**Low-profile robot that lifts and carries goods racks**

**Who and why**
- Warehouse operators who run their own fleets and pay for every repair and stopped hour.
- The robot drives under a rack, lifts it and takes it to a picker.

**Volume and money**
- 1,000 a year.
- Cost to build: 9,000 euros at most. Tooling: 300,000 euros in all.
- We build handling machines. Our assembly line has hand tools only; presses stand at the benches.

**What it must fit**
- Racks: 750 mm wide and 1,050 mm long between legs, 280 mm clear underneath. They rest on two flat cross bearers, 700 mm apart.
- Codes on the floor, and one under each rack's middle.
- Docks: two sprung 48 V contacts side by side, 46 mm apart, 96 mm above the floor.

**Targets**
- Payload 600 kg, its centre up to 1.0 m above the floor and 75 mm off the middle.
- Rack feet at least 20 mm off the floor, within 4 s.
- The rack keeps its heading while the robot changes direction beneath it.
- 1.8 m/s empty, 1.2 m/s laden.
- 8 hours on a charge, at 12 moves an hour: 40 m laden, 40 m empty.
- Mass 160 kg at most.

**Site**
- Indoors, 5 to 40 °C, with dust and dropped labels.
- Level concrete with joints and bumps up to 5 mm.
- People walk in the same aisles: ISO 3691-4 applies.

**Upkeep**
- One person changes the battery or main fuse in 15 minutes, with a rack still on top.
- Two people can push a stopped robot clear.

---

### What the rack asks

The rack's underside is at 280 mm. I set the plate at 250 mm and lift it 60 mm, so the feet rise 30 mm. The moving plate and its carrier add about 40 kg: 640 × 9.81 = 6.3 kN to lift. With the robot at 135 kg, 735 kg rolls.

The body is 940 × 650 mm and sweeps a 961 mm circle. The rack's legs stand 645 mm from the middle, so the robot can turn between them.

### Choices sized at the limits

| Question | Option | Result |
|---|---|---|
| Grip on bumps | Wheels and castors on a rigid frame | A castor on a 5 mm bump can lift a drive wheel |
| | Sprung drive wheels | 1.1 kN on each when laden makes 2.2 kN; the empty robot weighs 1.3 kN and would be lifted |
| | **Wheel and castor on a hinged bogie** | Wheel load follows the payload |
| Rack heading | Four steered drive wheels | Eight motors |
| | **Two drive wheels and a turntable** | Three motors |
| Lift | Scissor, 300 mm arms folded to 50 mm | 6.3 kN × 5.9 = 37 kN push |
| | Four linked screws | Four nuts and thrust bearings to keep in step |
| | **Crank and rockers** | 6.8 kN push, one motor |
| Base | Die casting | 0.45 m² × 50 MPa = 22 MN of locking force; outside the tooling budget |
| | Steel floor, equally thick | 19 kg heavier before ribs, out of a mass margin of 25 kg |
| | **Sand-cast aluminium** | Ribs and 68 tapped bosses in one piece |

### Grip and stopping

Each bogie hinges 170 mm ahead of its drive wheel and carries a castor in front. Two more castors stand at the rear. With the castors trailing, the drive wheels carry 337/507 × 146/316 = 31% of the weight, or 1.1 kN each when laden.

Braking at 0.7 m/s² takes 735 × 0.7 = 515 N, a friction of 0.23, or 0.28 with the load 75 mm aft. I assume 0.3 for polyurethane on concrete. Starting takes load off the drive wheels, so it is gentler: 0.4 m/s², with 2% rolling drag, needs (294 + 144)/2 × 0.1 = 22 Nm a wheel. The 750 W motors with 15:1 gearboxes give 33 Nm rated and 84 Nm peak. At 200 rpm, a 200 mm wheel runs at 2.1 m/s.

### A lift that rests on dead centres

A crank with a 29.7 mm throw pushes a 144.4 mm rod. It swings the rear rocker 55°, and a coupler brings the front rocker along. Four links raise the frame, guided by two 20 mm rods. Both ends of the stroke are dead centres, where the load puts hardly any torque on the crank; the motor's spring brake holds it there.

Mid-stroke torque is about 6.3 kN × 0.030 m = 190 Nm before friction, against 260 Nm rated. The rod pushes the gearbox's output sideways: 6.8 kN × 55 mm = 374 Nm at the case's face, against 600 Nm rated. Two dowels under the motor bracket and spring sleeves at the loaded bearing blocks carry the push into the base.

### Turning plate

A bought crossed-roller ring carries the turntable. A 20-tooth pinion on its 130 teeth, behind a 30:1 gearbox, gives 195:1 and 200 Nm rated. That accelerates a rack of about 83 kg m² at 2.4 rad/s².

The load plate is 9.5 mm thick inside a 4.8 mm edge. With the load 75 mm off, one bearer bends it with 3.57 kN × 125 mm, about 48 MPa averaged over 616 mm of width. A 92 mm opening lets a camera that doesn't turn read the rack's code, so no slip ring is needed.

### Pieces and how they are made

| Pieces | Material | Process and what it asks |
|---|---|---|
| Base, turntable | A356 | Sand-cast, heat-treated, milled; 1.5° draft on most faces |
| Covers, fascia, rear panel | ABS | Injection-moulded; 2.8 to 3.5 mm walls, 1° main draft |
| Bumpers; gaiter | EPDM; CR | Pressed in two-part moulds |
| Load plate and hub | 6061 | Laser-cut and rebated; turned; welded |
| Lift frame | 6061 | Laser-cut, then bored in one set-up |
| Rockers | S355 | Turned shaft, laser-cut arms; ground and reamed after welding |
| Links, coupler, rod | S355 | Laser-cut, eyes reamed for bushes |
| Pins | 42CrMo4 | Turned, hardened, ground |
| Crank | C45 | Milled; fitted holes in one set-up |
| Bearing blocks; pivot blocks | 6061; S355 | Laser-cut, foot faced, bored from it |
| Bogies, motor bracket | S235 | Laser-cut and welded, with a turned hub in each bogie; hub and bracket bores finished after welding |
| Wheels | C45, 6061, TPU | Turned hub and rim; tyre moulded on |
| Tray, scanner stand | 5052 | Laser-cut; tray folded |

Flat laser-cut parts suit 1,000 robots a year without press tools.

### Bought parts and cables

Motors, gearboxes, slewing ring, castors, bearings, bushes, battery, drives, cameras and safety devices are bought. The front laser scanner's field reaches 5 m. Stopping from 2 m/s at 0.9 m/s² takes 2.5 m, including 0.16 s of reaction. Ribbon switches behind the bumpers back it up.

Each motor has one hybrid cable. Signal cables mostly run along the right side. The two signal leads to the lift frame flex about a clip at half the stroke, so their free span is the same up and down.

A rubber gaiter closes the ring round the lift. The opening leaves 25 mm round the moving parts for a finger.

### Assembly and repair

Bushes, dowels and the crank pin are pressed at the bench. On the line, the base takes the guides, rockers, lift motor, frame, bogies, electrics, covers, ring and plate, in that order. Joint pins slide in by hand and are held by a screw head and a clip.

With the key out, four screws free the rear panel, giving access to the fuse. Two more release the charging block and two the battery, which slides out rearward.

### Check against the brief

| Target | Verdict |
|---|---|
| Rack opening | Met: 650 wide in 750, 940 long in 1,050, 250 high under 280; the 850 mm plate reaches both bearers |
| Codes, docks | Docks met: contacts 46 apart at 96. Cameras look up and down; reading codes from about 60 mm, also at 2 m/s, is to be tested |
| 600 kg at 1.0 m, 75 mm off | Met in a level 0.7 m/s² stop: (600 × 9.81 × 0.095 − 600 × 0.7 × 0.93)/0.507 = 330 N stays on the rear castors, before the robot's own weight helps. Strength to be tested |
| Feet 20 mm up | 30 mm nominal; to be tested, as plate droop may take 5 to 7 mm |
| Lift in 4 s | Met: 183° at 120°/s is 1.5 s, leaving 2.5 s for ramps |
| Rack keeps heading | Met: endless turntable at 90°/s, against 0.3/0.48 = 0.63 rad/s or 36°/s for the robot turning on the spot |
| Speeds | Met: 2 m/s empty against 1.8, 1.5 m/s laden against 1.2 |
| 8 hours | Not shown: 1,152 Wh × 0.85/8 = 122 W average. Driving takes (144 + 26) N × 40 m × 12/3,600 s = 23 W at the wheels, and the two 24 V rails up to 2 × 1.9 A × 24 V = 91 W. That leaves 8 W for starts, lifts and losses, so the average draw has to be measured and, if it is over, the battery enlarged |
| 160 kg | 135 kg estimated; to be weighed |
| 5 mm bumps | Missed from a standstill: the bogie needs about 1.2° of its 2°, but a laden start with a front castor against a square 5 mm edge needs 1.29 kN × 17.3/27.5 = 0.81 kN, and the tyres grip with 0.3 × 2.2 = 0.66 kN. Such edges are taken rolling, so the controller must back a robot stopped against one off by 200 mm (a function the model lacks so far), of which 0.3²/(2 × 0.4) = 0.11 m is enough to return at 0.3 m/s: 735 × 0.3²/2 = 33 J, against 2 × 1.29 kN × 5 mm = 13 J to lift both castors. Rolling over is to be tested |
| Dust, dropped labels, temperature | To be tested; the heat under the closed covers at 40 °C is to be worked out first |
| ISO 3691-4 | Missed until turns beneath a rack have a safe speed and the rear scanner, now PL c, gives way to one of the PL d asked for detecting people; the rest is to be assessed, also for the carried rack's legs, which the turning body passes at 165 mm and round which the front scanner's field has to be laid out |
| Battery, fuse in 15 min | To be timed |
| Pushing by two | To be tested, also with a dead battery: opening the brakes then takes 1.9 + 0.6 = 2.5 A from a portable supply, through a socket for 3 A |
| Build cost, tooling | Not costed: quotes are needed before release, to set against 9,000 and 300,000 euros; one lift motor, the turntable layout, sand castings and laser-cut parts serve them |
| 1,000 a year, hand tools on the line | Processes and assembly order suit both; line rate to be tested |

Trade-offs, and what they leave open:
- No scanner sees the sides. Turning on the spot is held to 0.3 m/s at the corners, and to places with 0.5 m clear all round. A carried rack's legs leave only 165 mm, where a person's leg can be trapped: beneath a rack the turn must be slow enough for the ribbon switches to stop it within the bumper's give. That speed is still missing: the give and the travel to a stop have to be measured, and the speed checked against 12 moves an hour. The model below doesn't have it, and no robot is released before it does. So slow a turn can't take a castor over a square 5 mm edge, so the map keeps these turns off such edges.
- Braked too hard, a high load can unload or even lift the rear castors. If they lift, the chassis settles on the bogies' buffers. Braking, by motor or spring, is therefore held to 735 × 9.81 × 0.095/0.93 = 737 N in all. Spring brakes as strong as the motors' rated 2.4 Nm would pull 720 N, and rolling drag adds 144 N. With that drag taken off and gearboxes of 90%, the limit is 593 × 0.1/(2 × 15) × 0.9 = 1.8 Nm at each wheel motor. The drives brake with 1.7 Nm at most, and the spring brakes are bought for 1.2 to 1.7 Nm. The weakest of these still stop a laden robot on the level at 360/735 = 0.49 m/s², in 2.5 m from 1.5 m/s. On a 5% downslope they only just hold it, so the map keeps laden robots on level floor.
- Two hinges and two rear castors make four supports, so a twisted floor can unload one castor. The drive wheel diagonally opposite then loses load too. Its grip in a stop has to be worked out for 5 mm bumps; if it falls short, the rear castors need a shared rocking beam.
- The brake release needs power. The drives stop at 10% charge to keep some for it, but a dead battery would leave the brakes shut. The rear panel therefore has a socket below the release selector, through which a portable 24 V supply opens them. Drives and brakes take up to 1.9 A, and the safety controller with the scanners and sounder that it feeds (4 + 9 + 2) W/24 V = 0.6 A. Each site gets one such supply.

design.py (build123d, millimetres) builds the pieces and their assembly, and ends with product, the parts list, where each made piece names the folder of its shop programs. Its other words: bodies: what moves as one, the first standing still; joins: how the copies of a body hold; joints: a tree, each at 0 in the pose drawn; stops: copies that meet at the end of a range; loops: pins that close a linkage; couples: gears, screws, belts and cables; rolls: how it runs on the floor; cables: drawn only; order: each copy with the way it comes from, and how far; show: about six seconds of the product at work; along: threaded on before the wire is fixed; slings: cloth or cord fast to two bodies; carries: the load of its use; yearly: how many are made in a year; spec: the ratings, loads, sizes and flows of such a product; turn: leaves its place by turning; drives: what moves each axis; tools: tool points with their payload. Part 1 of 4:

FILE: design.py
"""Low-profile lifting AMR, 600 kg class: differential drive on two bogies, crank lift, turning load plate."""

from functools import cache
from math import acos, asin, atan2, cos, degrees, hypot, pi, radians, sin, sqrt, tan
from typing import NamedTuple

from build123d import *


SIDES = (1, -1)
UP, DOWN, AHEAD, BACK, LEFT, RIGHT = (0, 0, 1), (0, 0, -1), (-1, 0, 0), (1, 0, 0), (0, -1, 0), (0, 1, 0)
ON_FLOOR = (Align.CENTER, Align.CENTER, Align.MIN)
HANGING = (Align.CENTER, Align.CENTER, Align.MAX)

# Stock plate, in inch thicknesses
T_1, T_2, T_3, T_5, T_10, T_13, T_16, T_19 = 1.52, 1.9, 3.04, 4.76, 9.53, 12.7, 15.88, 19.05

# Screws: clearance hole, pitch, socket head's diameter, key
CLEAR = {3: 3.4, 4: 4.5, 5: 5.5, 6: 6.6, 8: 9, 10: 11}
PITCH = {3: 0.5, 4: 0.7, 5: 0.8, 6: 1, 8: 1.25, 10: 1.5}
HEAD = {3: 5.5, 4: 7, 5: 8.5, 6: 10, 8: 13, 10: 16}
HEX_KEY = {3: 2.5, 4: 3, 5: 4, 6: 5, 8: 6, 10: 8}
SINK = 2.24  # ISO 10642 head over thread
LEAD_IN = 0.5  # chamfer at the mouth of a fitted bore
BUSH_FIT = 0.045  # a bush over its H7 bore
BUSH_PLAY = 0.1  # a free bush over its pin; pressing closes it by 0.035

# Covers; the front looks along -x
HALF_L, HALF_W, END_R, CORNER_R = 458, 313, 520, 90
COVER_Z, SHOULDER_Z, TOP_Z = 57, 203, 214
SHOULDER_R, CROWN_W = 14, 42
WALL, DRAFT, SEAM = 3.5, 1, 2
OPENING_D = 508  # a finger's 25 mm (ISO 13854) round all that rises through it
ARCH_Z, ARCH_R, BAND_R, BAND_Y, BAND_FOOT, BAND_BLEND = 105, 59, 88, 325, 49, 14
HOUSE_R, HOUSE_W = 108.5, 70  # the band runs in over the tyre, 2.7 clear of it with the bogie on its buffer
BAND_STEP = 101  # where the band's foot ends
REVEAL = 12  # depth of the arch's legs
MID_SCREW, CORNER_SCREW = (130, 275), (340, 256)
SEAT_Z, SEAT_D = 202, 16  # wells of the top screws
SIDE_SCREW_X, CHIN_SCREW_Y, LOW_SCREW_Z, LOW_HOLE = 275, 188, 76, 4

# Gaiter between the covers and the lift
GAITER_T, GAITER_SQUEEZE, GAITER_LAP, GAITER_FLANGE, GAITER_CREST = 1.5, 0.25, 12, 14, 220
CLAMPS, CLAMP_SCREWS, CLAMP_BOSS, PIP_D, PILOT_HOLE = 4, 16, (7, 9), 6, 2.3
CLAMP_Z = TOP_Z + GAITER_T - GAITER_SQUEEZE
GATE_X, GATE_D = 279, 4.2  # the stub of each cover's sprue

# Fascia
FASCIA_X, FASCIA_WALL, FRAME_PROUD, FRAME_W, FASCIA_GAP = -356, 2.8, 1.5, 8, 0.5
FASCIA_EDGE = [(122, COVER_Z), (152, 104), (292, 111), (292, 230)]  # y, z
FASCIA_ROUNDS = (12, 30)
FIELD_TOP = 176
DECK = [(-470, 180), (-368, 187), (FASCIA_X - 2, TOP_Z + 3)]  # x, z
DECK_R = 3
CHANNEL_W, CHANNEL_Z, CHANNEL_X, CHANNEL_R = 54, 180, -376, 4
SCAN_SLOT, SCAN_FIELD, HEAD_ROOM = (187.5, 202), 160, 78  # the scanner's bay over the deck: floor and roof, degrees, and the room for its head
FACET, FACET_DEPTH = [(70, 78), (86, 78), (146, 146), (146, 173), (70, 173)], 0.6  # y, z; beside the display's recess
PANEL_X, PANEL_TOP, PANEL_FOOT = -443, (106, 173), (76, 82)
DISPLAY_W, DISPLAY_H, DISPLAY_Z, DISPLAY_CUT, DISPLAY_PITCH = 116, 82, 127, (96, 60), (106, 72)
SELECTOR, MODE_BUTTON, START_BUTTON = (83, 158), (74, 135), (74, 112)  # y, z
STOP_BUTTON, RESET_BUTTON = (-125, 155), (-106, 124)
STOP_HOLE, SELECTOR_HOLE, BUTTON_HOLE = 22.5, 16.5, 12.3
OVAL_Y, OVAL_W, OVAL_H = 171, 49, 29
LIGHT_Y, LIGHT_Z, LIGHT_W, LIGHT_H = 231, 152, 54, 15
LENS_BACK, LENS_FLANGE = FASCIA_WALL + 0.2, (5, 1.6)
FIX_Y, FIX_Z, WEB, WEB_DRAFT = 266, (142, 176), 3.6, 0.55  # the fascia's screws
LAMP_X, LAMP_Y, LAMP_PITCH = -380, 222, 36  # light boards

# Rear panel: the hatch to the battery, the fuse and their plugs
HATCH_X, HATCH_Y, HATCH_GAP = 396, 226, 0.5
NICHE_X, NICHE_Y, NICHE_Z, NICHE_R = 401, (142, 218), (104, 190), 8  # a flat seat on each side keeps the controls inside the bumper's line
REAR_STOP, BRAKE_RELEASE, BRAKE_SOCKET, KEY_HOLE = (194, 156), (159, 140), (162, 116), 16  # y, z
HATCH_FIX, HATCH_WEB, INSERT = (168, 180), (4.8, 20), (4, 4)
REAR_SCANNER_X, REAR_SCANNER_Z, REAR_SCANNER_BOX, REAR_SCANNER_EARS = 430, 167, (56, 160, 43), (426, 88)

# Bumpers
CLEARANCE, RIM_Z = 25, 52
BUMPER_OUT, APRON, LEDGE_IN = 12, 6, 3.5
NOSE_Z, LEDGE_BACK = 46, 3  # above its nose the bumper slopes back, so that the free apron meets an obstacle first
BEAD_W, BEAD_H, BEAD_END = 7, 10, 298
NOTCH_X, NOTCH_W = (-184, -160), 7
RIBBON_LEAD, LEAD_HOLE = (256, 41), 5  # x and z of the ribbon switches' holes in the rim
BUMPER_SCREW_X, BUMPER_SCREW_Y, BOSS_IN, EAR_HOLE, EAR_FLANGE = 230, (95, 225), 14, 6, (11, 1)

# Load plate
HEIGHT, PLATE_L, PLATE_W, PLATE_END_R, PLATE_CORNER_R = 250, 850, 650, 750, 140
RECESS_D, RECESS_DEPTH, EYE_D = 164, 14, 92
PLATE_Z = HEIGHT - T_10
PLATE_EDGE, REBATE = T_5, 17  # a thin edge round a plate twice as thick
BEZEL_T = 2.66
BEZEL_Z = HEIGHT - RECESS_DEPTH - BEZEL_T
HUB_D, HUB_Z, HUB_PCD, BEZEL_PCD = 178, 224, 130, 144

# Drive wheels
AXLE_Z, TRACK, TYRE_W, RIM_D = 100, 570, 40, 170
TREAD_W, TREAD_R = 32, 3
TYRE_SEAT, TYRE_LIP = 185, 6.5  # the rim under the tread, behind the tyre's outer flank
WHEEL_PCD, NOSE_D, CAP_D, CAP_PCD, DISH = 112, 80, 72, 58, (156, 1)
WHEEL_Y = (TRACK + TYRE_W) / 2  # outer face
RIM_WEB, RIM_BORE, NOSE_PROUD = 14, 164, 6
FLANGE_D, FLANGE_T, BOSS_D, BOSS_L, WELL_D, WELL_DEPTH = 130, 10, 50, 22, 42, 11  # the hub behind the wheel
SHAFT_D, KEY_W, KEY_H = 25, 8, 7  # gearbox shafts with DIN 6885 keys

# Bogies
PIVOT_X, PIVOT_Z, PIVOT_D, BOGIE_SWING = -170, 74, 25, 2
BEAM_Y, BEAM_FOOT, BEAM_NOSE, BEAM_R, SHELF_HEEL = 254, 50, -312, 54, -242
BOGIE_HUB_D, BOGIE_HUB_L, BOGIE_BUSH_D, BUSH_FLANGE = 40, 44, 30, 2
PIVOT_GAP = BOGIE_HUB_L / 2 + BUSH_FLANGE + 0.2
PIVOT_BOLTS, PIVOT_R, FOOT_T, TOE = 26, 19, 12, 7
MOTOR_TILT, DRIVE_CUBE, DRIVE_PILOT, DRIVE_PCD = 13, 88, 60, 82
BUFFER_ARM, BUFFER_D, BUFFER_FLATS = 100, 16, 14
FRONT_CASTOR, REAR_CASTOR = (-338, 162), (315, 208)
CASTOR_H, CASTOR_PLATE, CASTOR_PITCH, CASTOR_T, CASTOR_D, TRAIL, CASTOR_ROOM = 92, 92, 72, 6, 65, 22, 66
CASTOR_POSTS = [(254, 274), (262, 142), (378, 150)]

# Lift
STROKE, ARM_R, ROCKER_X, ROCKER_Z, ROCKER_D = 60, 65, (-178, 52), 88, 31.75
ARM_Y, LEVER_Y, FORK_GAP, ARM_HUB_R, EYE_R = 112, 55, 19, 25, 16
PIN_D, BUSH_D, BUSH_L, PIN_HEAD, CLIP_GROOVE = 16, 20, 18, (23, 3), (12, 1.35)
KEEPER_R, KEEPER_NOTCH, FORK_LEAD_IN = 13, 7.3, 2  # the head of an M4 screw stands in a notch of each pin's head
FORK_W = 38.1
BEARING = (25, 47, 12)  # 6005
BLOCK_Y, BLOCK_BOLTS, BLOCK_R = 146, 40, 31
FRAME_TOP, FRAME_X, FRAME_W2, FRAME_NOSE = 198, (-146, 136), 136, 36
CLEVIS_PIN_Z, CLEVIS_L, CLEVIS_H, CLEVIS_BOLTS = 154, 44, 44.45, 11
FRAME_Z = FRAME_TOP - T_16
GUIDE, GUIDE_D, GUIDE_FOOT, GUIDE_TOP, GUIDE_BUSH, GUIDE_SOCKET = (-35, 118), 20, 60, 170, (26, 50), 6
GUIDE_COLLAR = (36, 8)
POST_D, POST_FLANGE, POST_SPIGOT, POST_PCD, SENSOR_Z = 40, (66, 8), (30, 4), 54, (76, 110)
CRANK_X, CRANK_Z, CRANK_Y, CRANK_WEB, CRANK_PIN_D = 195, 126, -17.5, 26.5, 20
OUTPUT_D, OUTPUT_SPIGOT, OUTPUT_PCD = 70, (25, 6), 52  # the lift gearbox's output flange
LIFT_BOX_D, LIFT_PILOT, LIFT_PCD, BRACKET_W, BRACKET_TOP, BRACKET_EYE, BRACKET_SEAT = 115, 80, 100, 112, 178, 72, 5
FOOT_Y, FOOT_PLATE = (-36, 28), 10  # the motor's foot is faced to this after welding
FOOT_BOLTS = [(CRANK_X + dx, y) for dx in (-43, 43) for y in FOOT_Y]
# The rod's 6.8 kN goes into the base through two dowels and a spring sleeve round each screw of the two loaded bearing blocks;
# the same sleeves (ISO 13337, in bored seats) locate the inner pivot blocks, and the outer ones line up on their pins
FOOT_DOWELS, DOWEL, DOWEL_DEPTH, SHEAR_SLEEVE = [(CRANK_X, y) for y in FOOT_Y], (10, 20), 11, (12, 10)
SWING = degrees(asin(STROKE / 2 / ARM_R))  # each way from level
ARM_REACH = ARM_R * cos(radians(SWING))
LINK_L = CLEVIS_PIN_Z - ROCKER_Z + STROKE / 2
LEVER_LOW, LEVER_HIGH = [(ROCKER_X[1] + way * STROKE / 2, ROCKER_Z + ARM_REACH) for way in SIDES]
NEAR, FAR = [hypot(CRANK_X - x, CRANK_Z - z) for x, z in (LEVER_LOW, LEVER_HIGH)]
THROW, ROD_L = round((FAR - NEAR) / 2, 1), round((FAR + NEAR) / 2, 1)  # a dead centre at each end of the stroke

# Turntable
MODULE, RING_TEETH, PINION_TEETH, BACKLASH = 2.5, 130, 20, 0.2
PINION_X = -MODULE * (RING_TEETH + PINION_TEETH) / 2
RING_BORE, RING_RACE, RING_D, RING_TOP, RING_PCD, TEETH_Z = 200, 262, 312, 229, (228, 288), (202, 224)
DIAMOND = (9.9, 1.5, 30)  # the head of the pin that clocks the ring: size over its lands, their width, angle of its flanks
DIAMOND_FIT = 0.03  # its s6 shank over the frame's H7 hole, so that it can't turn
PINION_Z, PINION_W, PINION_HUB = 186, 23, (34, 14)
PINION_L = PINION_HUB[1] + PINION_W
TURN_SHAFT, TURN_PILOT, TURN_PCD, TURN_KEY = 20, 40, 52, 6
TABLE_D, TABLE_WEB, TABLE_SKIRT, TABLE_CUP, TABLE_LIP = 450, 230, (205, 6), (196, 211), (328, 226)
TABLE_FILLET = 2.5
WELD_ROOM, HEAD_UNDER = 6, 0.5  # round the plate's hub; of the screws under the plate
HOME_SENSOR, TARGET_L, SENSOR_GAP = (-166, -57), 12, 1
GUARD_D, GUARD_INSET = 458, 8

# Base casting
FLOOR_Z, RIB_Z, PAD_Z, RIB_W, RIM_W, CAST_DRAFT = 33, 50, 54, 10, 10, 1.5
WELL_X, WELL_Y, COLLAR_D, CAMERA_HOLE, CAMERA_BOLTS = 112, 262, 162, 72, 45
LUG_TOP, LUG, LUG_STOCK, LUG_GAP = 85, (17, 18), 3, 0.3
CREVICE_Z = 46
CREVICES = [  # place, turn, size and top of each web
    ((378, 252), 125, (70, 15), CREVICE_Z), ((-411, 181), 69, (96, 14), CREVICE_Z), ((-340, 244), 90, (24, 16), CREVICE_Z),
    ((253, 208), 90, (120, 12), RIB_Z), ((150, 137), 0, (32, 16), RIB_Z), ((446, 51), 95, (36, 12), RIM_Z),
    ((430, 118), 103, (140, 14), CREVICE_Z),  # also feeds the rear lug
]
SPINE_Y, SPINE_W, SPINE_Z = 69, 24, 60  # the beams that carry the load past the wheel wells
TIE_Y, TIE_W, CROSS_X, CROSS_W = 32, 18, 237, 32  # the ribs under the lift, and those that lead its load to pivots and castors
BUFFER_RIB_Y, BUFFER_RIB_END = 225, -52  # the rib that leads each rear buffer's load to the bogie's pivot
POST_BOSS = 46

# Electrics
CHARGE_X, CHARGE_W, CHARGE_TOP, CHARGE_T = 424, 120, 118, 25.4
CHARGE_BOLTS, CONTACT_Y, CONTACT_Z, CONTACT = 50, 23, 96, (36, 36)
BATTERY_X, BATTERY_W, BATTERY_Z, BATTERY_BOLTS = (256, 400), 250, (62, 205), [(292, 135), (358, 135)]
BATTERY_STEP, BATTERY_RAIL, RAIL_KEEPER = (420, 142), (280, 392, 142.5), (9, 16, 2)  # x and z of the protection board's case; x, x and y of the runners
DRIVER_X, DRIVER_Y, DRIVER_BOX, DRIVER_BOLTS = 189, (-110, -156, -202, -248), (96, 30, 100), (39, -21.5)
BAY_X, TRAY_L, TRAY_W, TRAY_LEG_W, TRAY_FOOT, TRAY_Z, TRAY_BOLTS = -317, 142, 390, 196, 24, 120, (85, 88)
CONTROLLER_Y, CONTROLLER_BOX, CONTROLLER_BOLTS = 122, (104, 110, 44), (30, 63)
BOARD_Y, BOARD, BOARD_BOLTS, BOARD_T, STANDOFF_L = -126, (108, 124), (49, 57), 1.6, 12
LAMP_BOARD = (48, 46)
SCANNER_X, SCANNER_Z, SCANNER_BOX, SCANNER_HEAD, SCANNER_BOLTS = -328, 127, (80, 80, 52), (70, 95), 28
SCAN_RISE, SCAN_DIP = 67, 0.7  # its plane lies so far over its foot, and dips forward: 172 over the floor at 1.8 m, 133 at 5 m
STAND_L, STAND_W, STAND_BOLTS, JACK_L = 118, 86, [(-49, 0), (49, 33), (49, -33)], 14
UNIT_A, UNIT_B, UNIT_C = (304, 201, 35), (366, 194, 25), (259, 208, 49)  # on the castor plates: x, y, half the pitch of the screws
ISOLATOR_BOX, KEY_Z, FUSE_CAP = (44, 36, 58), 125, (26, 12, 4, 149)
JUNCTION_BOX, JUNCTION_BOLTS = (36, 60, 20), 24
EAR_T = 3
CAMERA_RISE = 20  # puts the lower lens 56 over the floor, and its case just under the turntable's motor
HARNESS, HARNESS_POST, HARNESS_STUD = [(-74, BLOCK_Y), (128, BLOCK_Y), (-100, -BLOCK_Y), (-4, -BLOCK_Y)], 95, 8
# Clips for the cameras' leads, in the free way between the turntable's motor and the left links
CLIP_Y, CLIP_POST, SADDLE, CLIP = -62, 40, (18, 30), (12, 6)
SPINE_CLIPS, FRAME_CLIPS, TRAY_CLIP = [(-40, -SPINE_Y), (-144, -SPINE_Y)], [(-70, CLIP_Y), (-134, CLIP_Y)], (-259, -20)


def slope(angle):
    return tan(radians(angle))


def round_end(y, grow=0):
    """How far the rounded end of the body reaches at y."""
    return sqrt((END_R + grow) ** 2 - y * y) - END_R + HALF_L


def lean(z):
    """How far the cover's wall has leant in at height z."""
    return (z - COVER_Z) * slope(DRAFT)


def on_end(way, y, z, grow=0):
    """A place on the front (-1) or rear (1) wall, with its z pointing out."""
    angle = asin(y / (END_R - lean(z)))
    out = Vector(way * cos(angle), sin(angle), slope(DRAFT)).normalized()
    return Plane(Vector(way * round_end(y, -lean(z)), y, z) + out * grow, x_dir=(-sin(angle), way * cos(angle), 0), z_dir=out).location


def on_side(way, x, z):
    """A place on a side wall, with its z pointing out."""
    return Plane((x, way * (HALF_W - lean(z)), z), x_dir=(1, 0, 0), z_dir=(0, way, slope(DRAFT))).location


def low_screws(way):
    """The four screws round the foot of a cover."""
    return [place for side in SIDES for place in (on_side(side, way * SIDE_SCREW_X, LOW_SCREW_Z), on_end(way, side * CHIN_SCREW_Y, LOW_SCREW_Z))]


def top_screws(way):
    return [(way * x, side * y) for x, y in (MID_SCREW, CORNER_SCREW) for side in SIDES]


def circle_of(count, pcd, start=0, x=0, y=0):
    """Points on a bolt circle."""
    return [(x + pcd / 2 * cos(a), y + pcd / 2 * sin(a)) for a in (radians(start + 360 * k / count) for k in range(count))]


clamp_screws = circle_of(CLAMP_SCREWS, OPENING_D + GAITER_FLANGE, 180 / CLAMP_SCREWS)


def bumper_screws(way):
    ends = [(way * round_end(y, -BOSS_IN), side * y) for y in BUMPER_SCREW_Y for side in SIDES]
    return ends + [(way * BUMPER_SCREW_X, side * (HALF_W - BOSS_IN)) for side in SIDES]


def outline(half_l, half_w, end_r, corner_r):
    """Straight sides, bowed ends and round corners."""
    y = half_w - corner_r
    x = sqrt((end_r - corner_r) ** 2 - y * y)
    out = end_r / (end_r - corner_r)
    side, end = x + half_l - end_r, (x * out + half_l - end_r, y * out)
    with BuildSketch() as sketch:
        with BuildLine():
            for way in SIDES:
                Line((-way * side, -way * half_w), (way * side, -way * half_w))
                RadiusArc((way * side, -way * half_w), (way * end[0], -way * end[1]), -corner_r)
                RadiusArc((way * end[0], -way * end[1]), (way * end[0], way * end[1]), -end_r)
                RadiusArc((way * end[0], way * end[1]), (way * side, way * half_w), -corner_r)
        make_face()
    return sketch.sketch


def plan(grow):
    return outline(HALF_L + grow, HALF_W + grow, END_R + grow, CORNER_R + grow)


def drafted(sketch, plane, length, angle=DRAFT):
    """A sketch drawn out along its plane's normal, narrowing by the draft."""
    with BuildPart() as part:
        extrude(plane * sketch, length, dir=plane.z_dir, taper=angle)
    return part.part


def slab(grow, z0, z1, angle=DRAFT):
    """The body's plan, grown, between two heights."""
    return drafted(plan(grow), Plane.XY.offset(z0), z1 - z0, angle)


def across(x):
    """The plane at x, seen from the rear: sketches on it are in y and z."""
    return Plane.YZ.offset(x)


@cache
def hull(wall=0):
    """The outside of the covers, or the face that lies a wall's thickness inside it."""
    with BuildPart() as part:
        add(slab(-wall - lean(CLEARANCE), CLEARANCE, SHOULDER_Z - wall))
        with BuildSketch(Plane.XY.offset(SHOULDER_Z - wall)):
            add(plan(-wall - lean(SHOULDER_Z - wall)))
        extrude(amount=TOP_Z - SHOULDER_Z, taper=degrees(atan2(CROWN_W, TOP_Z - SHOULDER_Z)))
        fillet([e for e in part.edges() if abs(e.bounding_box().max.Z - SHOULDER_Z + wall) < 0.01 and e.bounding_box().size.Z < 0.01], SHOULDER_R - wall)
    return part.part


def arch(radius, foot=CLEARANCE):
    """An arch over the wheel, in x and z, its legs spread by the draft."""
    spread = radians(1.5 * DRAFT)
    x, z = radius * cos(spread), ARCH_Z + radius * sin(spread)
    toe = x + (z - foot) * tan(spread)
    with BuildSketch() as sketch:
        with BuildLine():
            Polyline((-x, z), (-toe, foot), (toe, foot), (x, z))
            ThreePointArc((x, z), (0, ARCH_Z + radius), (-x, z))
        make_face()
    return sketch.sketch


def band(side, wall=0):
    """The raised band round a wheel arch, and the wheel house behind it."""
    face = Plane((0, side * (BAND_Y - wall + BAND_FOOT * slope(DRAFT)), 0), x_dir=(-side, 0, 0), z_dir=(0, side, slope(DRAFT)))
    bevel = HOUSE_R - BAND_R - wall * (2 - sqrt(2))

    def round_arch(edges, depth):
        """Those that lie so deep behind the face, the foot's apart."""
        return [e for e in edges if e.center().Z > BAND_FOOT and abs(face.to_local_coords(e.center()).Z + depth) < 0.01]

    with BuildPart() as part:
        extrude(face * arch(HOUSE_R - wall, CLEARANCE + 8), HOUSE_W, dir=-face.z_dir)
        chamfer(round_arch(part.edges(), 0), bevel)
        fillet(round_arch(part.edges(), 0), BAND_BLEND - wall)
        fillet(round_arch(part.edges(), bevel), BAND_BLEND / 2 - wall)
    return part.part


@cache
def banded(wall=0):
    with BuildPart() as part:
        add(hull(wall))
        for side in SIDES:
            add(band(side, wall))
    return part.part


def fascia_outline(inset=0, top=FASCIA_EDGE[-1][1], foot=CLEARANCE):
    """The fascia as seen from the front: a chin between two wings."""
    (y0, z0), knee, elbow, (y3, _) = FASCIA_EDGE
    half = [(y0 - 2, foot), (y0, z0), knee, elbow, (y3 + 2, top + inset)] if foot < z0 else [(y0, z0), knee, elbow, (y3 + 1, top + inset)]
    with BuildSketch() as sketch:
        Polygon(*half, *[(-y, z) for y, z in half[::-1]], align=None)
        for (y, z), radius in zip((knee, elbow), FASCIA_ROUNDS):
            fillet([v for v in sketch.vertices() if hypot(abs(v.X) - y, v.Y - z) < 0.01], radius)
        if inset:
            offset(amount=-inset, kind=Kind.INTERSECTION)
    return sketch.sketch


def forward(sketch, x=FASCIA_X, angle=DRAFT):
    """A sketch in y and z, drawn out from x to beyond the front."""
    return drafted(sketch.mirror(Plane.YZ), Plane((x, 0, 0), x_dir=(0, -1, 0), z_dir=(-1, 0, 0)), x + HALF_L + 10, angle)


def fascia_notch():
    return forward(fascia_outline(-FASCIA_GAP), FASCIA_X, 0)


def wheel_notch():
    with BuildPart() as part:
        extrude(Plane.XZ * arch(ARCH_R, 0), BAND_Y + 10, both=True)
        Box(2 * BAND_Y, 2 * (HALF_W - 2 * REVEAL), 2 * TOP_Z, mode=Mode.SUBTRACT)
    return part.part


def hatch_outline(grow=0, foot=COVER_Z):
    """The rear panel as seen from behind; it widens upward by the cover's draft."""
    low, high = (HATCH_Y + grow + lean(z) for z in (foot, HEIGHT))
    with BuildSketch() as sketch:
        Polygon((-low, foot), (low, foot), (high, HEIGHT), (-high, HEIGHT), align=None)
    return sketch.sketch


def hatch_notch():
    return drafted(hatch_outline(foot=CLEARANCE), across(HATCH_X), HALF_L - HATCH_X + 10, 0)


def cone(x, y, z, d, height, angle=DRAFT):
    """A drafted pin, d across at height z, that narrows as it runs up (or down, for a negative height)."""
    with BuildPart() as part:
        with Locations(Location((x, y, z), (180 * (height < 0), 0, 0))):
            Cone(d / 2, d / 2 - abs(height) * slope(angle), abs(height), align=ON_FLOOR)
    return part.part


@cache
def cover_moulding(way):
    """The front (-1) or rear (1) cover as it leaves the mould."""
    with BuildPart() as inside:
        for x, y in top_screws(way):
            add(cone(x, y, TOP_Z, SEAT_D + 2 * WALL, SEAT_Z - WALL - TOP_Z))
        # Reveals of the wheel arches
        with BuildSketch(Plane.XZ):
            foot = ARCH_R + (ARCH_Z - BAND_FOOT) * slope(1.5 * DRAFT) + 0.6
            Polygon(*[(way * x, z) for x, z in ((foot, BAND_FOOT), (foot + 1, BAND_FOOT), (foot + 2.4, TOP_Z), (foot - 1.6, TOP_Z))][::way], align=None)
        extrude(amount=BAND_Y, both=True)
    with BuildPart() as ribs:
        add(inside.part)
        with BuildSketch(Plane.YZ):
            Trapezoid(2 * (BAND_Y - REVEAL - 2), TOP_Z + 2, 90 - DRAFT, align=(Align.CENTER, Align.MIN))
        extrude(amount=way * BAND_R, mode=Mode.SUBTRACT)
        if way < 0:
            # Webs that take the fascia's screws
            with BuildSketch(mode=Mode.PRIVATE) as web:
                with Locations(*[(FASCIA_X + WEB / 2, side * (FIX_Y + 20)) for side in SIDES]):
                    Rectangle(WEB, 62)
            add(drafted(web.sketch, Plane((0, 0, TOP_Z), x_dir=(1, 0, 0), z_dir=(0, 0, -1)), TOP_Z - FIX_Z[0] + 7, WEB_DRAFT))
        else:
            # Webs that take the inserts for the rear panel's upper screws
            with BuildSketch(mode=Mode.PRIVATE) as web:
                with Locations(*both_sides([(HATCH_X - HATCH_WEB[0] / 2, HATCH_FIX[0])])):
                    Rectangle(*HATCH_WEB)
            add(drafted(web.sketch, Plane((0, 0, TOP_Z), x_dir=(1, 0, 0), z_dir=DOWN), TOP_Z - HATCH_FIX[1] + 7, WEB_DRAFT))
        add(banded(WALL / 2), mode=Mode.INTERSECT)
    with BuildPart() as part:
        add(banded())
        add(banded(WALL), mode=Mode.SUBTRACT)
        add(ribs.part)
        split(bisect_by=Plane((way * SEAM / 2, 0, BAND_FOOT), z_dir=(way, 0, 0)))
        split(bisect_by=Plane.XY.offset(BAND_FOOT))
        with Locations((way * BAND_STEP, 0, 0)):
            Box(HALF_L, 2 * BAND_Y + 10, 2 * COVER_Z, align=(Align.MIN if way > 0 else Align.MAX, Align.CENTER, Align.CENTER), mode=Mode.SUBTRACT)
        add(wheel_notch(), mode=Mode.SUBTRACT)
        add([fascia_notch(), cone(SCANNER_X, 0, TOP_Z + 1, HEAD_ROOM + 0.3, -2 * WALL)] if way < 0 else hatch_notch(), mode=Mode.SUBTRACT)
        add(cone(0, 0, TOP_Z + 1, OPENING_D, -3 * WALL), mode=Mode.SUBTRACT)
        # Bosses for the gaiter's clamps, whose pips set the rubber's squeeze
        for x, y in clamp_screws:
            if x * way > 0:
                add([cone(x, y, TOP_Z - 1, CLAMP_BOSS[0], 1 - CLAMP_BOSS[1]), cone(x, y, TOP_Z - 1, PIP_D, CLAMP_Z - TOP_Z + 1)])
                add(cone(x, y, CLAMP_Z, PILOT_HOLE, TOP_Z - CLAMP_Z - CLAMP_BOSS[1], 0.5), mode=Mode.SUBTRACT)
        add(cone(way * GATE_X, 0, TOP_Z - 1, GATE_D, CLAMP_Z - TOP_Z + 1))
        for x, y in top_screws(way):
            add(cone(x, y, TOP_Z + 1, SEAT_D, SEAT_Z - TOP_Z - 1), mode=Mode.SUBTRACT)
            add(cone(x, y, SEAT_Z + 1, CLEAR[5] + 0.2, -2 * WALL), mode=Mode.SUBTRACT)
    return part.part


HATCH_SEAT = HATCH_X - (TOP_Z - HATCH_FIX[1]) * slope(WEB_DRAFT)  # the webs' face at the screws
inserts = [across(HATCH_SEAT).location * Pos(side * HATCH_FIX[0], HATCH_FIX[1]) for side in SIDES]


def cover_screws(way):
    """The low screws that hold a cover; at the rear, the two in the end wall hold the panel."""
    return low_screws(way)[::1 if way < 0 else 2]


def make_cover(way):
    with BuildPart() as part:
        add(cover_moulding(way))
        with Locations(*cover_screws(way)):
            Cylinder(LOW_HOLE / 2, 4 * WALL, mode=Mode.SUBTRACT)
        with Locations(*(fascia_screws if way < 0 else inserts)):
            Cylinder((CLEAR[4] if way < 0 else INSERT[0]) / 2, 3 * WALL, mode=Mode.SUBTRACT)
    return part.part


def make_front_cover():
    return make_cover(-1)


def make_rear_cover():
    return make_cover(1)


def web_face(z, back=False):
    """Where a face of the front cover's webs lies at height z."""
    loss = (TOP_Z - z) * slope(WEB_DRAFT)
    return FASCIA_X + WEB - loss if back else FASCIA_X + loss


fascia_screws = [across(web_face(z, True) + 0.03).location * Pos(side * FIX_Y, z) for side in SIDES for z in FIX_Z]


def under_deck(wall=0):
    """All that lies under the fascia's sloping deck and its channel."""
    with BuildPart() as part:
        with BuildSketch(Plane.XZ) as side:
            Polygon((DECK[0][0], 0), (-HALF_W, 0), (-HALF_W, DECK[2][1]), *DECK[::-1], align=None)
            fillet([v for v in side.vertices() if abs(v.X - DECK[1][0]) < 0.01], DECK_R)
            if wall:
                offset(amount=-wall, kind=Kind.INTERSECTION)
        extrude(amount=BAND_Y, both=True)
        # Channel in the deck, with a rounded end
        with BuildSketch() as mouth:
            with Locations((0, CHANNEL_Z - wall)):
                RectangleRounded(CHANNEL_W + 2 * wall + 4, 50, 2 * CHANNEL_R + wall, align=(Align.CENTER, Align.MIN))
        with BuildPart(mode=Mode.SUBTRACT) as channel:
            add(drafted(mouth.sketch, across(-HALF_L - 10), CHANNEL_X + wall + HALF_L + 10))
            fillet(channel.faces().sort_by(Axis.X)[-1].edges(), CHANNEL_R + wall)
    return part.part


def panel(grow=0):
    """The display's tapering recess."""
    (y1, z1), (y0, z0) = PANEL_TOP, PANEL_FOOT
    with BuildSketch() as sketch:
        Polygon((-y0, z0), (y0, z0), (y1, z1), (-y1, z1), align=None)
        fillet(sketch.vertices(), 4)
        if grow:
            offset(amount=grow)
    return sketch.sketch


def slots(y, z, w, h):
    """A slot on each wing."""
    with BuildSketch() as sketch:
        with Locations((y, z), (-y, z)):
            SlotOverall(w, h)
    return sketch.sketch


def inward(sketch, x0=-HALF_L - 4, x1=FASCIA_X, angle=DRAFT):
    """A sketch in y and z, sunk from the front."""
    return drafted(sketch, across(x0), x1 - x0, angle)


def skimmed(tool, depth):
    """What a tool takes off the fascia if it stops at that depth under the wall's face."""
    with BuildPart() as part:
        add(tool)
        add(hull(depth), mode=Mode.SUBTRACT)
    return part.part


def scanner_bay(wall=0):
    """A slot over the deck whose back follows the edges of the scanner's field"""
    (floor, roof), mouth, apex = SCAN_SLOT, CHANNEL_X + 1, SCANNER_X + 1 + wall
    half, fall = (apex - mouth) * slope(SCAN_FIELD / 2), (apex + 1 - mouth) * slope(0.7)
    with BuildPart() as part:
        with BuildSketch(Plane.XZ):
            Polygon((mouth, floor - wall), (apex + 1, floor - wall + fall), (apex + 1, roof + wall - fall), (mouth, roof + wall), align=None)
        extrude(amount=BAND_Y, both=True)
        with BuildSketch():
            Polygon((apex, 0), (mouth, half), (mouth, -half), align=None)
        extrude(amount=TOP_Z, mode=Mode.INTERSECT)
    return part.part


def head_room():
    """The scanner's head stands up through the back of its bay"""
    with BuildPart() as part:
        with Locations((SCANNER_X, 0, CHANNEL_Z)):
            Cylinder(HEAD_ROOM / 2, HEIGHT - CHANNEL_Z, align=ON_FLOOR)
    return part.part


@cache
def fascia_solid(wall=0):
    """The fascia's front, deck, scanner bay and display recess, a wall's thickness in, as one solid."""
    with BuildPart() as part:
        add(hull(wall or -FRAME_PROUD))
        add(under_deck(wall), mode=Mode.INTERSECT)
        add(scanner_bay(wall), mode=Mode.SUBTRACT)
        add(inward(panel(wall + 3), -HALF_L - 4, PANEL_X + wall, 9), mode=Mode.SUBTRACT)
    return part.part


def fascia_openings():
    """Windows for the lights and the display."""
    with BuildPart() as part:
        add(inward(slots(LIGHT_Y, LIGHT_Z, LIGHT_W + 1, LIGHT_H + 1), -round_end(LIGHT_Y - LIGHT_W), LAMP_X - 2, 0.5))
        with BuildSketch() as display:
            with Locations((0, DISPLAY_Z)):
                RectangleRounded(DISPLAY_CUT[0] + 1, DISPLAY_CUT[1] + 1, 3)
                with GridLocations(*DISPLAY_PITCH, 2, 2):
                    Circle(CLEAR[3] / 2 + 0.1)
        add(inward(display.sketch, PANEL_X - 1, PANEL_X + 5))
        # Selector and two buttons
        with BuildSketch() as buttons:
            for spot, d in ((SELECTOR, SELECTOR_HOLE), (MODE_BUTTON, BUTTON_HOLE), (START_BUTTON, BUTTON_HOLE)):
                with Locations(spot):
                    Circle(d / 2 + 0.1)
        add(inward(buttons.sketch, PANEL_X - 1, PANEL_X + 5))
    return part.part


def fascia_bosses():
    """Bosses behind the wings, for the cover's screws and the light boards'"""
    bosses = [(web_face(z) - 0.04, FIX_Y, z, 3.5, 40) for z in FIX_Z] + [(LAMP_X, LAMP_Y, LIGHT_Z + k * LAMP_PITCH / 2, 2.9, 17) for k in SIDES]
    with BuildPart() as part:
        for x, y, z, screw, depth in bosses:
            for side in SIDES:
                place = across(x).location * Pos(side * y, z)
                add(place * cone(0, 0, -45, 2 * screw + 0.8, 45, 0.5))
                add(place * cone(0, 0, 0, 0.8 * screw, -depth, 0.5), mode=Mode.SUBTRACT)
        add(hull(FASCIA_WALL / 2), mode=Mode.INTERSECT)
    return part.part


@cache
def fascia_moulding():
    with BuildPart() as extent:
        add(forward(fascia_outline(foot=COVER_Z)))
        # The scanner's bay runs in under the cover
        with Locations((FASCIA_X - 0.5, 0, sum(SCAN_SLOT) / 2)):
            Box(SCANNER_X - FASCIA_X + 8, 2 * LAMP_Y, SCAN_SLOT[1] - SCAN_SLOT[0] + 3 * FASCIA_WALL, align=(Align.MIN, Align.CENTER, Align.CENTER))
    with BuildPart() as part:
        add(fascia_solid())
        add(extent.part, mode=Mode.INTERSECT)
        add(fascia_solid(FASCIA_WALL), mode=Mode.SUBTRACT)
        add(head_room(), mode=Mode.SUBTRACT)
        # The field inside the raised frame
        add(skimmed(inward(fascia_outline(FRAME_W, FIELD_TOP, COVER_Z + 10)), 0), mode=Mode.SUBTRACT)
        # Facet each side of the display's recess
        with BuildSketch(mode=Mode.PRIVATE) as facets:
            Polygon(*FACET, align=None)
            fillet(facets.vertices(), 5)
            mirror(about=Plane.YZ)
        add(skimmed(inward(facets.sketch, x1=LAMP_X - 40), FACET_DEPTH), mode=Mode.SUBTRACT)
        # Seat round each light, and groove round each oval pad
        add(skimmed(inward(slots(LIGHT_Y, LIGHT_Z, LIGHT_W + 9, LIGHT_H + 9), -round_end(LIGHT_Y - LIGHT_W)), 0.8), mode=Mode.SUBTRACT)
        with BuildPart(mode=Mode.PRIVATE) as groove:
            add(inward(slots(OVAL_Y, LIGHT_Z, OVAL_W, OVAL_H), -round_end(OVAL_Y - OVAL_W)))
            add(forward(slots(OVAL_Y, LIGHT_Z, OVAL_W - 4, OVAL_H - 4), -round_end(OVAL_Y + OVAL_W)), mode=Mode.SUBTRACT)
        add(skimmed(groove.part, 0.8), mode=Mode.SUBTRACT)
        add(fascia_openings(), mode=Mode.SUBTRACT)
        add(fascia_bosses())
    return part.part


wing_buttons = [(on_end(-1, *spot, -FACET_DEPTH), d) for spot, d in ((STOP_BUTTON, STOP_HOLE), (RESET_BUTTON, BUTTON_HOLE))]


def make_fascia():
    with BuildPart() as part:
        add(fascia_moulding())
        for place, d in wing_buttons:
            with Locations(place):
                Cylinder(d / 2, 4 * FASCIA_WALL, mode=Mode.SUBTRACT)
    return part.part


def wall_ring(inner, outer):
    """A layer of the front wall at the lights' height, about the light's middle."""
    radius = END_R - lean(LIGHT_Z)
    with BuildPart() as part:
        with Locations((END_R - HALF_L, -LIGHT_Y, 0)):
            Cylinder(radius - outer, 4 * LIGHT_H)
            Cylinder(radius - inner, 4 * LIGHT_H, mode=Mode.SUBTRACT)
    return part.part


def make_light_lens():
    """Fills the light's window from behind; its flange is glued to the wall."""
    flange, thick = LENS_FLANGE
    with BuildPart() as part:
        for grow, inner, outer, angle in ((-0.2, LENS_BACK, -0.2, 0.5), (flange, LENS_BACK + thick, LENS_BACK, 0)):
            with BuildSketch(mode=Mode.PRIVATE) as shape:
                SlotOverall(LIGHT_W + grow, LIGHT_H + grow)
            with BuildPart():
                add(forward(shape.sketch, LAMP_X, angle))
                add(wall_ring(inner, outer), mode=Mode.INTERSECT)
    return part.part


def from_behind(sketch, x):
    """A sketch that is symmetric in y, sunk from beyond the rear as far as x."""
    return drafted(sketch, Plane((HALF_L + 4, 0, 0), x_dir=LEFT, z_dir=AHEAD), HALF_L + 4 - x)


def rearward(sketch):
    """A sketch in y and z, drawn out from the rear panel's edge to beyond the rear."""
    return drafted(sketch, across(HATCH_X + HATCH_GAP), HALF_L - HATCH_X + 10)


@cache
def hatch_solid(wall=0):
    """The rear panel's outside with its two niches, a wall's thickness in, as one solid; its top falls by the draft."""
    (y0, y1), (z0, z1) = NICHE_Y, NICHE_Z
    with BuildSketch() as niches:
        with Locations(*[(side * (y0 + y1) / 2, (z0 + z1) / 2) for side in SIDES]):
            RectangleRounded(y1 - y0 + 2 * wall, z1 - z0 + 2 * wall, NICHE_R + wall)
    with BuildPart() as part:
        add(hull(wall))
        split(bisect_by=across(HATCH_X - 2))
        split(bisect_by=Plane((HATCH_X, 0, TOP_Z - wall - 0.1), z_dir=(-slope(DRAFT), 0, -1)))
        add(from_behind(niches.sketch, NICHE_X - wall), mode=Mode.SUBTRACT)
    return part.part


def in_niche(y, z):
    return across(NICHE_X).location * Pos(y, z)


key_hole = in_niche(-UNIT_B[1], KEY_Z)
hatch_screws = [in_niche(side * HATCH_FIX[0], HATCH_FIX[1]) for side in SIDES]
chin_screws = low_screws(1)[1::2]
scanner_ears = [Plane((REAR_SCANNER_EARS[0], side * REAR_SCANNER_EARS[1], REAR_SCANNER_Z), z_dir=AHEAD).location for side in SIDES]


@cache
def hatch_moulding():
    with BuildPart() as bosses:
        for place in scanner_ears:
            add(place * cone(0, 0, -30, 8, 30, 0.5))
            add(place * cone(0, 0, 0, 2.8, -18, 0.5), mode=Mode.SUBTRACT)
        add(hull(WALL / 2), mode=Mode.INTERSECT)
    with BuildPart() as part:
        add(hatch_solid())
        add(rearward(hatch_outline(-HATCH_GAP, COVER_Z + HATCH_GAP)), mode=Mode.INTERSECT)
        add(hatch_solid(WALL), mode=Mode.SUBTRACT)
        add(bosses.part)
        # Pads that bear on the cover's webs
        add([place * cone(0, 0, -1, 8, HATCH_SEAT - NICHE_X + 1) for place in hatch_screws])
        # Windows for the charging contacts and the scanner, and holes for the controls and screws
        with BuildSketch(mode=Mode.PRIVATE) as windows:
            RectangleRounded(CHARGE_W + 6, 2 * CHARGE_TOP + 5, 3)
            with Locations((0, REAR_SCANNER_Z)):
                RectangleRounded(REAR_SCANNER_BOX[1] + 2, REAR_SCANNER_BOX[2] + 2, 1)
        add(from_behind(windows.sketch, CHARGE_X), mode=Mode.SUBTRACT)
        for place, d in ((in_niche(*REAR_STOP), STOP_HOLE), (in_niche(*BRAKE_RELEASE), SELECTOR_HOLE), (in_niche(*BRAKE_SOCKET), BUTTON_HOLE), *[(place, CLEAR[3] + 0.2) for place in hatch_screws]):
            add(place * cone(0, 0, 1, d + 0.2, -2 * WALL), mode=Mode.SUBTRACT)
    return part.part


def make_rear_panel():
    """Comes off with four screws once the isolator's key is out, with or without a rack on the plate"""
    with BuildPart() as part:
        add(hatch_moulding())
        with Locations(*chin_screws):
            Cylinder(LOW_HOLE / 2, 4 * WALL, mode=Mode.SUBTRACT)
        with Locations(key_hole):
            Cylinder(KEY_HOLE / 2, 4 * WALL, mode=Mode.SUBTRACT)
    return part.part


def make_bumper(way):
    """An apron that hangs free of the base's rim, over the ribbon switch, with a bead round the end."""
    with BuildPart() as bead:
        add(slab(FRAME_PROUD + 0.3 + BEAD_W, COVER_Z - 1, COVER_Z + BEAD_H, 0))
        fillet(bead.edges().group_by(Axis.Z)[-1], BEAD_W - 2)
        add(slab(FRAME_PROUD + 0.3, 0, TOP_Z, 0), mode=Mode.SUBTRACT)
        split(bisect_by=Plane((way * BEAD_END, 0, COVER_Z), z_dir=(way, 0, -0.4)))
        if way > 0:
            # It stops each side of the rear panel
            Box(3 * HALF_L, 2 * HATCH_Y + 4, 2 * TOP_Z, mode=Mode.SUBTRACT)
    with BuildPart() as part:
        add(slab(BUMPER_OUT, CLEARANCE, NOSE_Z, 0))
        fillet(part.edges().group_by(Axis.Z)[0], 4)
        add(slab(BUMPER_OUT, NOSE_Z, COVER_Z, degrees(atan2(LEDGE_BACK, COVER_Z - NOSE_Z))))
        add(slab(BUMPER_OUT - APRON, 0, RIM_Z, 0), mode=Mode.SUBTRACT)
        add(slab(-LEDGE_IN, 0, TOP_Z, 0), mode=Mode.SUBTRACT)
        # Ears for its screws
        with Locations(*[(x, y, RIM_Z) for x, y in bumper_screws(way)]):
            Cylinder(BOSS_IN - 1, COVER_Z - RIM_Z, align=ON_FLOOR)
            Hole(EAR_HOLE / 2)
        end = ARCH_R + 2
        with Locations(*[(way * (end + APRON / 2), side * (BAND_Y - 8), CLEARANCE) for side in SIDES]):
            Box(APRON, 12, RIM_Z - CLEARANCE, align=ON_FLOOR)
        split(bisect_by=Plane((way * end, 0, 0), z_dir=(way, 0, 0)))
        # Step under the arch's band
        with Locations((0, 0, BAND_FOOT - 0.5)):
            Box(2 * BAND_STEP + 2, 2 * BAND_Y + 2, COVER_Z, align=ON_FLOOR, mode=Mode.SUBTRACT)
        add(bead.part)
        if way < 0:
            with Locations(*[(x, 0, RIM_Z - 1) for x in NOTCH_X]):
                Box(NOTCH_W, 2 * BAND_Y + 2, RIM_Z, align=HANGING, mode=Mode.SUBTRACT)
    return part.part


def make_front_bumper():
    return make_bumper(-1)


def make_rear_bumper():
    return make_bumper(1)


# ---------------------------------------------------------------- base


def grid(dx, dy, x=0, y=0):
    """The four corners of a screw pattern."""
    return [(x + i * dx, y + j * dy) for j in SIDES for i in SIDES]


def both_sides(points):
    return [(x, side * y) for side in SIDES for x, y in points]


PIVOT_BLOCK_Y = [BEAM_Y + k * (PIVOT_GAP + T_16 / 2) for k in (-1, 1)]

block_bolts = [(x + k * BLOCK_BOLTS, side * BLOCK_Y) for x in ROCKER_X for side in SIDES for k in SIDES]
pivot_bolts = both_sides([(PIVOT_X + k * PIVOT_BOLTS, y) for y in PIVOT_BLOCK_Y for k in SIDES])
sleeved_bolts = block_bolts[:2] + block_bolts[-2:] + [(x, y) for x, y in pivot_bolts if abs(y) < BEAM_Y]
guides = both_sides([GUIDE])
post_bolts = both_sides(circle_of(4, POST_PCD, 45, *GUIDE))
long_posts = both_sides([(-MID_SCREW[0], MID_SCREW[1]), MID_SCREW, (-CORNER_SCREW[0], CORNER_SCREW[1])])
driver_bolts = [(DRIVER_X + k * DRIVER_BOLTS[0], y + DRIVER_BOLTS[1]) for y in DRIVER_Y for k in SIDES]
camera_bolts = both_sides([(0, CAMERA_BOLTS)])
charge_bolts = both_sides([(CHARGE_X + CHARGE_T / 2, CHARGE_BOLTS)])
buffers = both_sides([(PIVOT_X + k * BUFFER_ARM, BEAM_Y) for k in SIDES])
lead_holes = [Location((way * RIBBON_LEAD[0], HALF_W, RIBBON_LEAD[1]), (-90, 0, 0)) for way in SIDES]


def lug_face(place):
    """The milled face behind one of the covers' low screws: at the rim's top, with its x pointing out."""
    out = Vector(*tuple(place.z_axis.direction)[:2]).normalized()
    face = place.position - out * (WALL + LUG_GAP + lean(LUG_TOP) - lean(LOW_SCREW_Z))
    return Location((face.X, face.Y, RIM_Z), degrees(atan2(out.Y, out.X)))


lug_faces = [lug_face(place) for place in low_screws(-1) + low_screws(1)]
POST_SEAT = POST_SPIGOT[1] + 1

# Machined bosses: height, thread, its depth, places
BOSSES = [
    (PAD_Z, 10, 18, FOOT_BOLTS),
    (PAD_Z, 8, 20, block_bolts + pivot_bolts + long_posts),
    (PAD_Z, 6, 15, post_bolts + charge_bolts),
    (PAD_Z, 5, 12, grid(*TRAY_BOLTS, BAY_X) + driver_bolts),
    (PAD_Z, 4, 11, camera_bolts),
    (RIM_Z, 4, 11, bumper_screws(-1) + bumper_screws(1)),
    (CASTOR_H, 8, 19, both_sides(CASTOR_POSTS)),
]
PADS = BOSSES + [(PAD_Z, DOWEL[0], DOWEL_DEPTH, FOOT_DOWELS)]
# Ribs on the +y side, from end to end
RIBS = [
    ((PIVOT_X - PIVOT_BOLTS, PIVOT_BLOCK_Y[0]), (PIVOT_X + PIVOT_BOLTS, PIVOT_BLOCK_Y[0])),
    ((PIVOT_X - PIVOT_BOLTS, PIVOT_BLOCK_Y[1]), (PIVOT_X - PIVOT_BOLTS, HALF_W - 4)),
    ((PIVOT_X + PIVOT_BOLTS, PIVOT_BLOCK_Y[1]), (PIVOT_X + PIVOT_BOLTS, HALF_W - 4)),
    ((DRIVER_X - DRIVER_BOLTS[0], -1), (DRIVER_X - DRIVER_BOLTS[0], HALF_W - 4)),
    ((-round_end(TRAY_BOLTS[1], -4), TRAY_BOLTS[1]), (PIVOT_X, TRAY_BOLTS[1])),
]
TIES = [
    ((-265, BLOCK_Y), (CASTOR_POSTS[1][0], BLOCK_Y)),
    ((ROCKER_X[1] + 6, -1), (ROCKER_X[1] + 6, BLOCK_Y)),
    ((ROCKER_X[1] + 6, TIE_Y), (CROSS_X, TIE_Y)),
    ((FOOT_BOLTS[0][0], -1), (FOOT_BOLTS[0][0], SPINE_Y)),
    (MID_SCREW, (CROSS_X, MID_SCREW[1])),  # feeds a cover post's boss
]
CROSS_BEAMS = [
    ((PIVOT_X, -1), (PIVOT_X, PIVOT_BLOCK_Y[0] + 4)),
    ((CROSS_X, -1), (CROSS_X, HALF_W - 4)),
    ((PIVOT_X - PIVOT_BOLTS, BUFFER_RIB_Y), (BUFFER_RIB_END, BUFFER_RIB_Y)),
]
SPINES = [((PIVOT_X - CROSS_W / 2 + 2, SPINE_Y), (CROSS_X + CROSS_W / 2 - 2, SPINE_Y))]


def tapped(d, depth):
    """A blind tapped hole with its drill's run-on and point, from z = 0 down."""
    core = (d - PITCH[d]) / 2
    end = depth + 3 * PITCH[d]
    with BuildPart() as part:
        with BuildSketch(Plane.XZ):
            Polygon((0, 0), (0, -end - core * slope(31)), (core, -end), (core, -depth), (d / 2, -depth), (d / 2, 0), align=None)
        revolve(axis=Axis.Z)
    return part.part


def reamed(d, depth):
    """A blind reamed hole with its run-on and its drill's point, from z = 0 down."""
    core = d - 0.5
    return turned((0, 0), (0, -depth - 3 - core / 2 * slope(31)), (core, -depth - 3), (core, -depth - 2), (d, -depth - 2), (d, 0))


@cache
def base_casting(stock=0):
    """The ribbed floor as cast, with that much stock on its bosses; it is heat-treated to T6."""
    def standing(shape, top):
        return drafted(shape, Plane.XY.offset(FLOOR_Z - 1), top - FLOOR_Z + 1, CAST_DRAFT)

    def through(x, y, d):
        return cone(x, y, LUG_TOP, d + 2 * (LUG_TOP - CLEARANCE) * slope(CAST_DRAFT), CLEARANCE - 1 - LUG_TOP, CAST_DRAFT)

    castors = both_sides([FRONT_CASTOR, REAR_CASTOR])
    ribs, lugs = [], []
    kinds = ((RIBS, RIB_W, RIB_Z), (TIES, TIE_W, RIB_Z), (CROSS_BEAMS, CROSS_W, RIB_Z), (SPINES, SPINE_W, SPINE_Z))
    for (x0, y0), (x1, y1), width, top, side in [(*rib, width, top, side) for some, width, top in kinds for rib in some for side in SIDES]:
        with BuildSketch() as rib:
            with Locations(((x0 + x1) / 2, side * (y0 + y1) / 2)):
                Rectangle(abs(x1 - x0) or width, abs(y1 - y0) or width)
        ribs.append(standing(rib.sketch, top))
    bosses = [cone(x, y, FLOOR_Z - 2, 2 * d + 7 + 2 * (top > PAD_Z), top + stock - FLOOR_Z + 2, CAST_DRAFT) for top, d, _, places in PADS for x, y in places]
    bosses += [cone(x, y, FLOOR_Z - 3, POST_BOSS, PAD_Z + stock - FLOOR_Z + 3, CAST_DRAFT) for x, y in guides]
    collars = [cone(x, y, FLOOR_Z - 3, COLLAR_D, RIB_Z - FLOOR_Z, CAST_DRAFT) for x, y in castors]
    # Webs fill the crevices between collars, bosses, ribs and rim, where sand would not stand
    for (x, y), turn, size, top, side in [(*web, side) for web in CREVICES for side in SIDES]:
        with BuildSketch() as web:
            with Locations(Location((x, side * y), side * turn)):
                SlotOverall(*size)
        lugs.append(standing(web.sketch, top))
    # Lugs for the screws round the foot of the covers, with stock on their faces
    for place in lug_faces:
        with BuildSketch() as lug:
            with Locations(place * Pos(LUG_STOCK - LUG[0] / 2, 0, -RIM_Z)):
                RectangleRounded(*LUG, 3)
        lugs.append(drafted(lug.sketch, Plane.XY.offset(FLOOR_Z - 1), LUG_TOP - FLOOR_Z + 1))
    with BuildPart() as part:
        add(slab(0, CLEARANCE, RIM_Z, CAST_DRAFT))
        add(drafted(plan(0.5 - RIM_W), Plane((0, 0, RIM_Z), z_dir=(0, 0, -1)), RIM_Z - FLOOR_Z, CAST_DRAFT), mode=Mode.SUBTRACT)
        fillet([e for e in part.edges() if abs(e.center().Z - FLOOR_Z) < 0.01], 4)
        for features in (collars, ribs, bosses, lugs):
            add(features)
        for x, y in castors:
            add(through(x, y, 2 * CASTOR_ROOM), mode=Mode.SUBTRACT)
        # Wheel wells
        with BuildSketch(mode=Mode.PRIVATE) as wells:
            with Locations(*both_sides([(0, WELL_Y + 49)])):
                RectangleRounded(2 * WELL_X, 100, 12)
        add(drafted(wells.sketch, Plane((0, 0, RIM_Z + 1), z_dir=(0, 0, -1)), RIM_Z + 2 - CLEARANCE, CAST_DRAFT), mode=Mode.SUBTRACT)
    return part.part


def make_base():
    with BuildPart() as part:
        add(base_casting())
        with Locations((0, 0, CLEARANCE)):
            Cylinder(CAMERA_HOLE / 2, RIB_Z, align=ON_FLOOR, mode=Mode.SUBTRACT)
        add([Pos(x, y, top) * tapped(d, depth) for top, d, depth, places in BOSSES for x, y in places], mode=Mode.SUBTRACT)
        add([Pos(x, y, z) * tapped(4, HARNESS_STUD + 2) for z, places in ((RIB_Z, HARNESS), (SPINE_Z, SPINE_CLIPS)) for x, y in places], mode=Mode.SUBTRACT)
        add([Pos(x, y, PAD_Z) * reamed(DOWEL[0], DOWEL_DEPTH) for x, y in FOOT_DOWELS], mode=Mode.SUBTRACT)
        add([Location((x, y, PAD_Z), (180, 0, 0)) * seat_below(POST_SPIGOT[0], POST_SEAT) for x, y in guides], mode=Mode.SUBTRACT)
        with Locations(*lug_faces):
            Box(2 * LUG_STOCK, 2 * LUG[1], LUG_TOP, align=(Align.MIN, Align.CENTER, Align.MIN), mode=Mode.SUBTRACT)
        add([Location((x, y, PAD_Z), (180, 0, 0)) * seat_below(SHEAR_SLEEVE[0], SHEAR_SLEEVE[1] / 2) for x, y in sleeved_bolts], mode=Mode.SUBTRACT)
        with Locations(*[(x, y, CLEARANCE) for x, y in buffers]):
            Cylinder(3, FLOOR_Z - CLEARANCE, align=ON_FLOOR, mode=Mode.SUBTRACT)
        with Locations(*low_screws(-1), *low_screws(1)):
            Cylinder(1.5, 20, align=HANGING, mode=Mode.SUBTRACT)
        with Locations(*lead_holes):
            Cylinder(LEAD_HOLE / 2, RIM_W + 3, align=HANGING, mode=Mode.SUBTRACT)
    return part.part


def plate_outline(grow=0):
    return outline(PLATE_L / 2 + grow, PLATE_W / 2 + grow, PLATE_END_R + grow, PLATE_CORNER_R + grow)


def make_load_plate():
    with BuildPart() as part:
        extrude(plate_outline(-REBATE), T_10 - PLATE_EDGE)
        extrude(Plane.XY.offset(T_10 - PLATE_EDGE) * plate_outline(), PLATE_EDGE)
        Cylinder(RECESS_D / 2, T_10, align=ON_FLOOR, mode=Mode.SUBTRACT)
    return part.part


# ---------------------------------------------------------------- turntable


def turned(*profile):
    """A solid of revolution about z from points (diameter, z)."""
    with BuildPart() as part:
        with BuildSketch(Plane.XZ):
            Polygon(*[(d / 2, z) for d, z in profile], align=None)
        revolve(axis=Axis.Z)
    return part.part


def holes(points, d, z=0):
    """Through holes along z."""
    with BuildPart() as part:
        with Locations(*[(x, y, z) for x, y in points]):
            Cylinder(d / 2, 100)
    return part.part


def sunk_holes(points, screw, z, hole=None):
    """Through holes for ISO 10642 screws, whose heads end at z."""
    head, clear = SINK * screw + 0.1, hole or CLEAR[screw]
    tool = turned((0, -40), (clear, -40), (clear, 0.05 + (clear - head) / 2), (head, 0.05), (head + 2 * HEAD_UNDER, 0.05 + HEAD_UNDER), (0, 0.05 + HEAD_UNDER))
    return [Pos(x, y, z) * tool for x, y in points]


def fitted_holes(points, d, z):
    """Reamed or bored through holes, with a lead-in at z."""
    tool = turned((0, -60), (d, -60), (d, -LEAD_IN), (d + 2 * LEAD_IN, 0), (0, 0))
    return [Pos(x, y, z) * tool for x, y in points]


def seat_below(d, depth):
    """A bored seat that runs up from z = 0, with its lead-in."""
    return turned((0, 0), (d + 2 * LEAD_IN, 0), (d, LEAD_IN), (d, depth), (0, depth))


hub_bolts, bezel_bolts = circle_of(8, HUB_PCD, 22.5), circle_of(4, BEZEL_PCD)
inner_bolts, outer_bolts, ring_dowels = circle_of(12, RING_PCD[0]), circle_of(12, RING_PCD[1], 15), circle_of(2, RING_PCD[0], 15)
HUB_PROFILE = [(EYE_D, 0), (HUB_D - 2.1, 0), (HUB_D - 0.1, 1), (HUB_D - 0.1, PLATE_Z - HUB_Z), (RECESS_D, PLATE_Z - HUB_Z), (RECESS_D, BEZEL_Z - HUB_Z), (EYE_D, BEZEL_Z - HUB_Z)]


def make_plate_hub():
    """Welded under the load plate: the wall and floor of its recess."""
    with BuildPart() as part:
        add(turned(*HUB_PROFILE))
        add(sunk_holes(hub_bolts, 8, BEZEL_Z - HUB_Z), mode=Mode.SUBTRACT)
        add(holes(bezel_bolts, 3), mode=Mode.SUBTRACT)
    return part.part


def bezel_blank():
    with BuildSketch() as sketch:
        Circle(RECESS_D / 2 - 0.5)
        Circle(EYE_D / 2, mode=Mode.SUBTRACT)
    return sketch.sketch


def make_bezel():
    with BuildPart() as part:
        extrude(bezel_blank(), BEZEL_T)
        add(sunk_holes(bezel_bolts, 3, BEZEL_T), mode=Mode.SUBTRACT)
    return part.part


TABLE_SEAT, TABLE_HEADS = (RING_RACE - 4, RING_D + 0.05), PLATE_Z - HEAD_UNDER
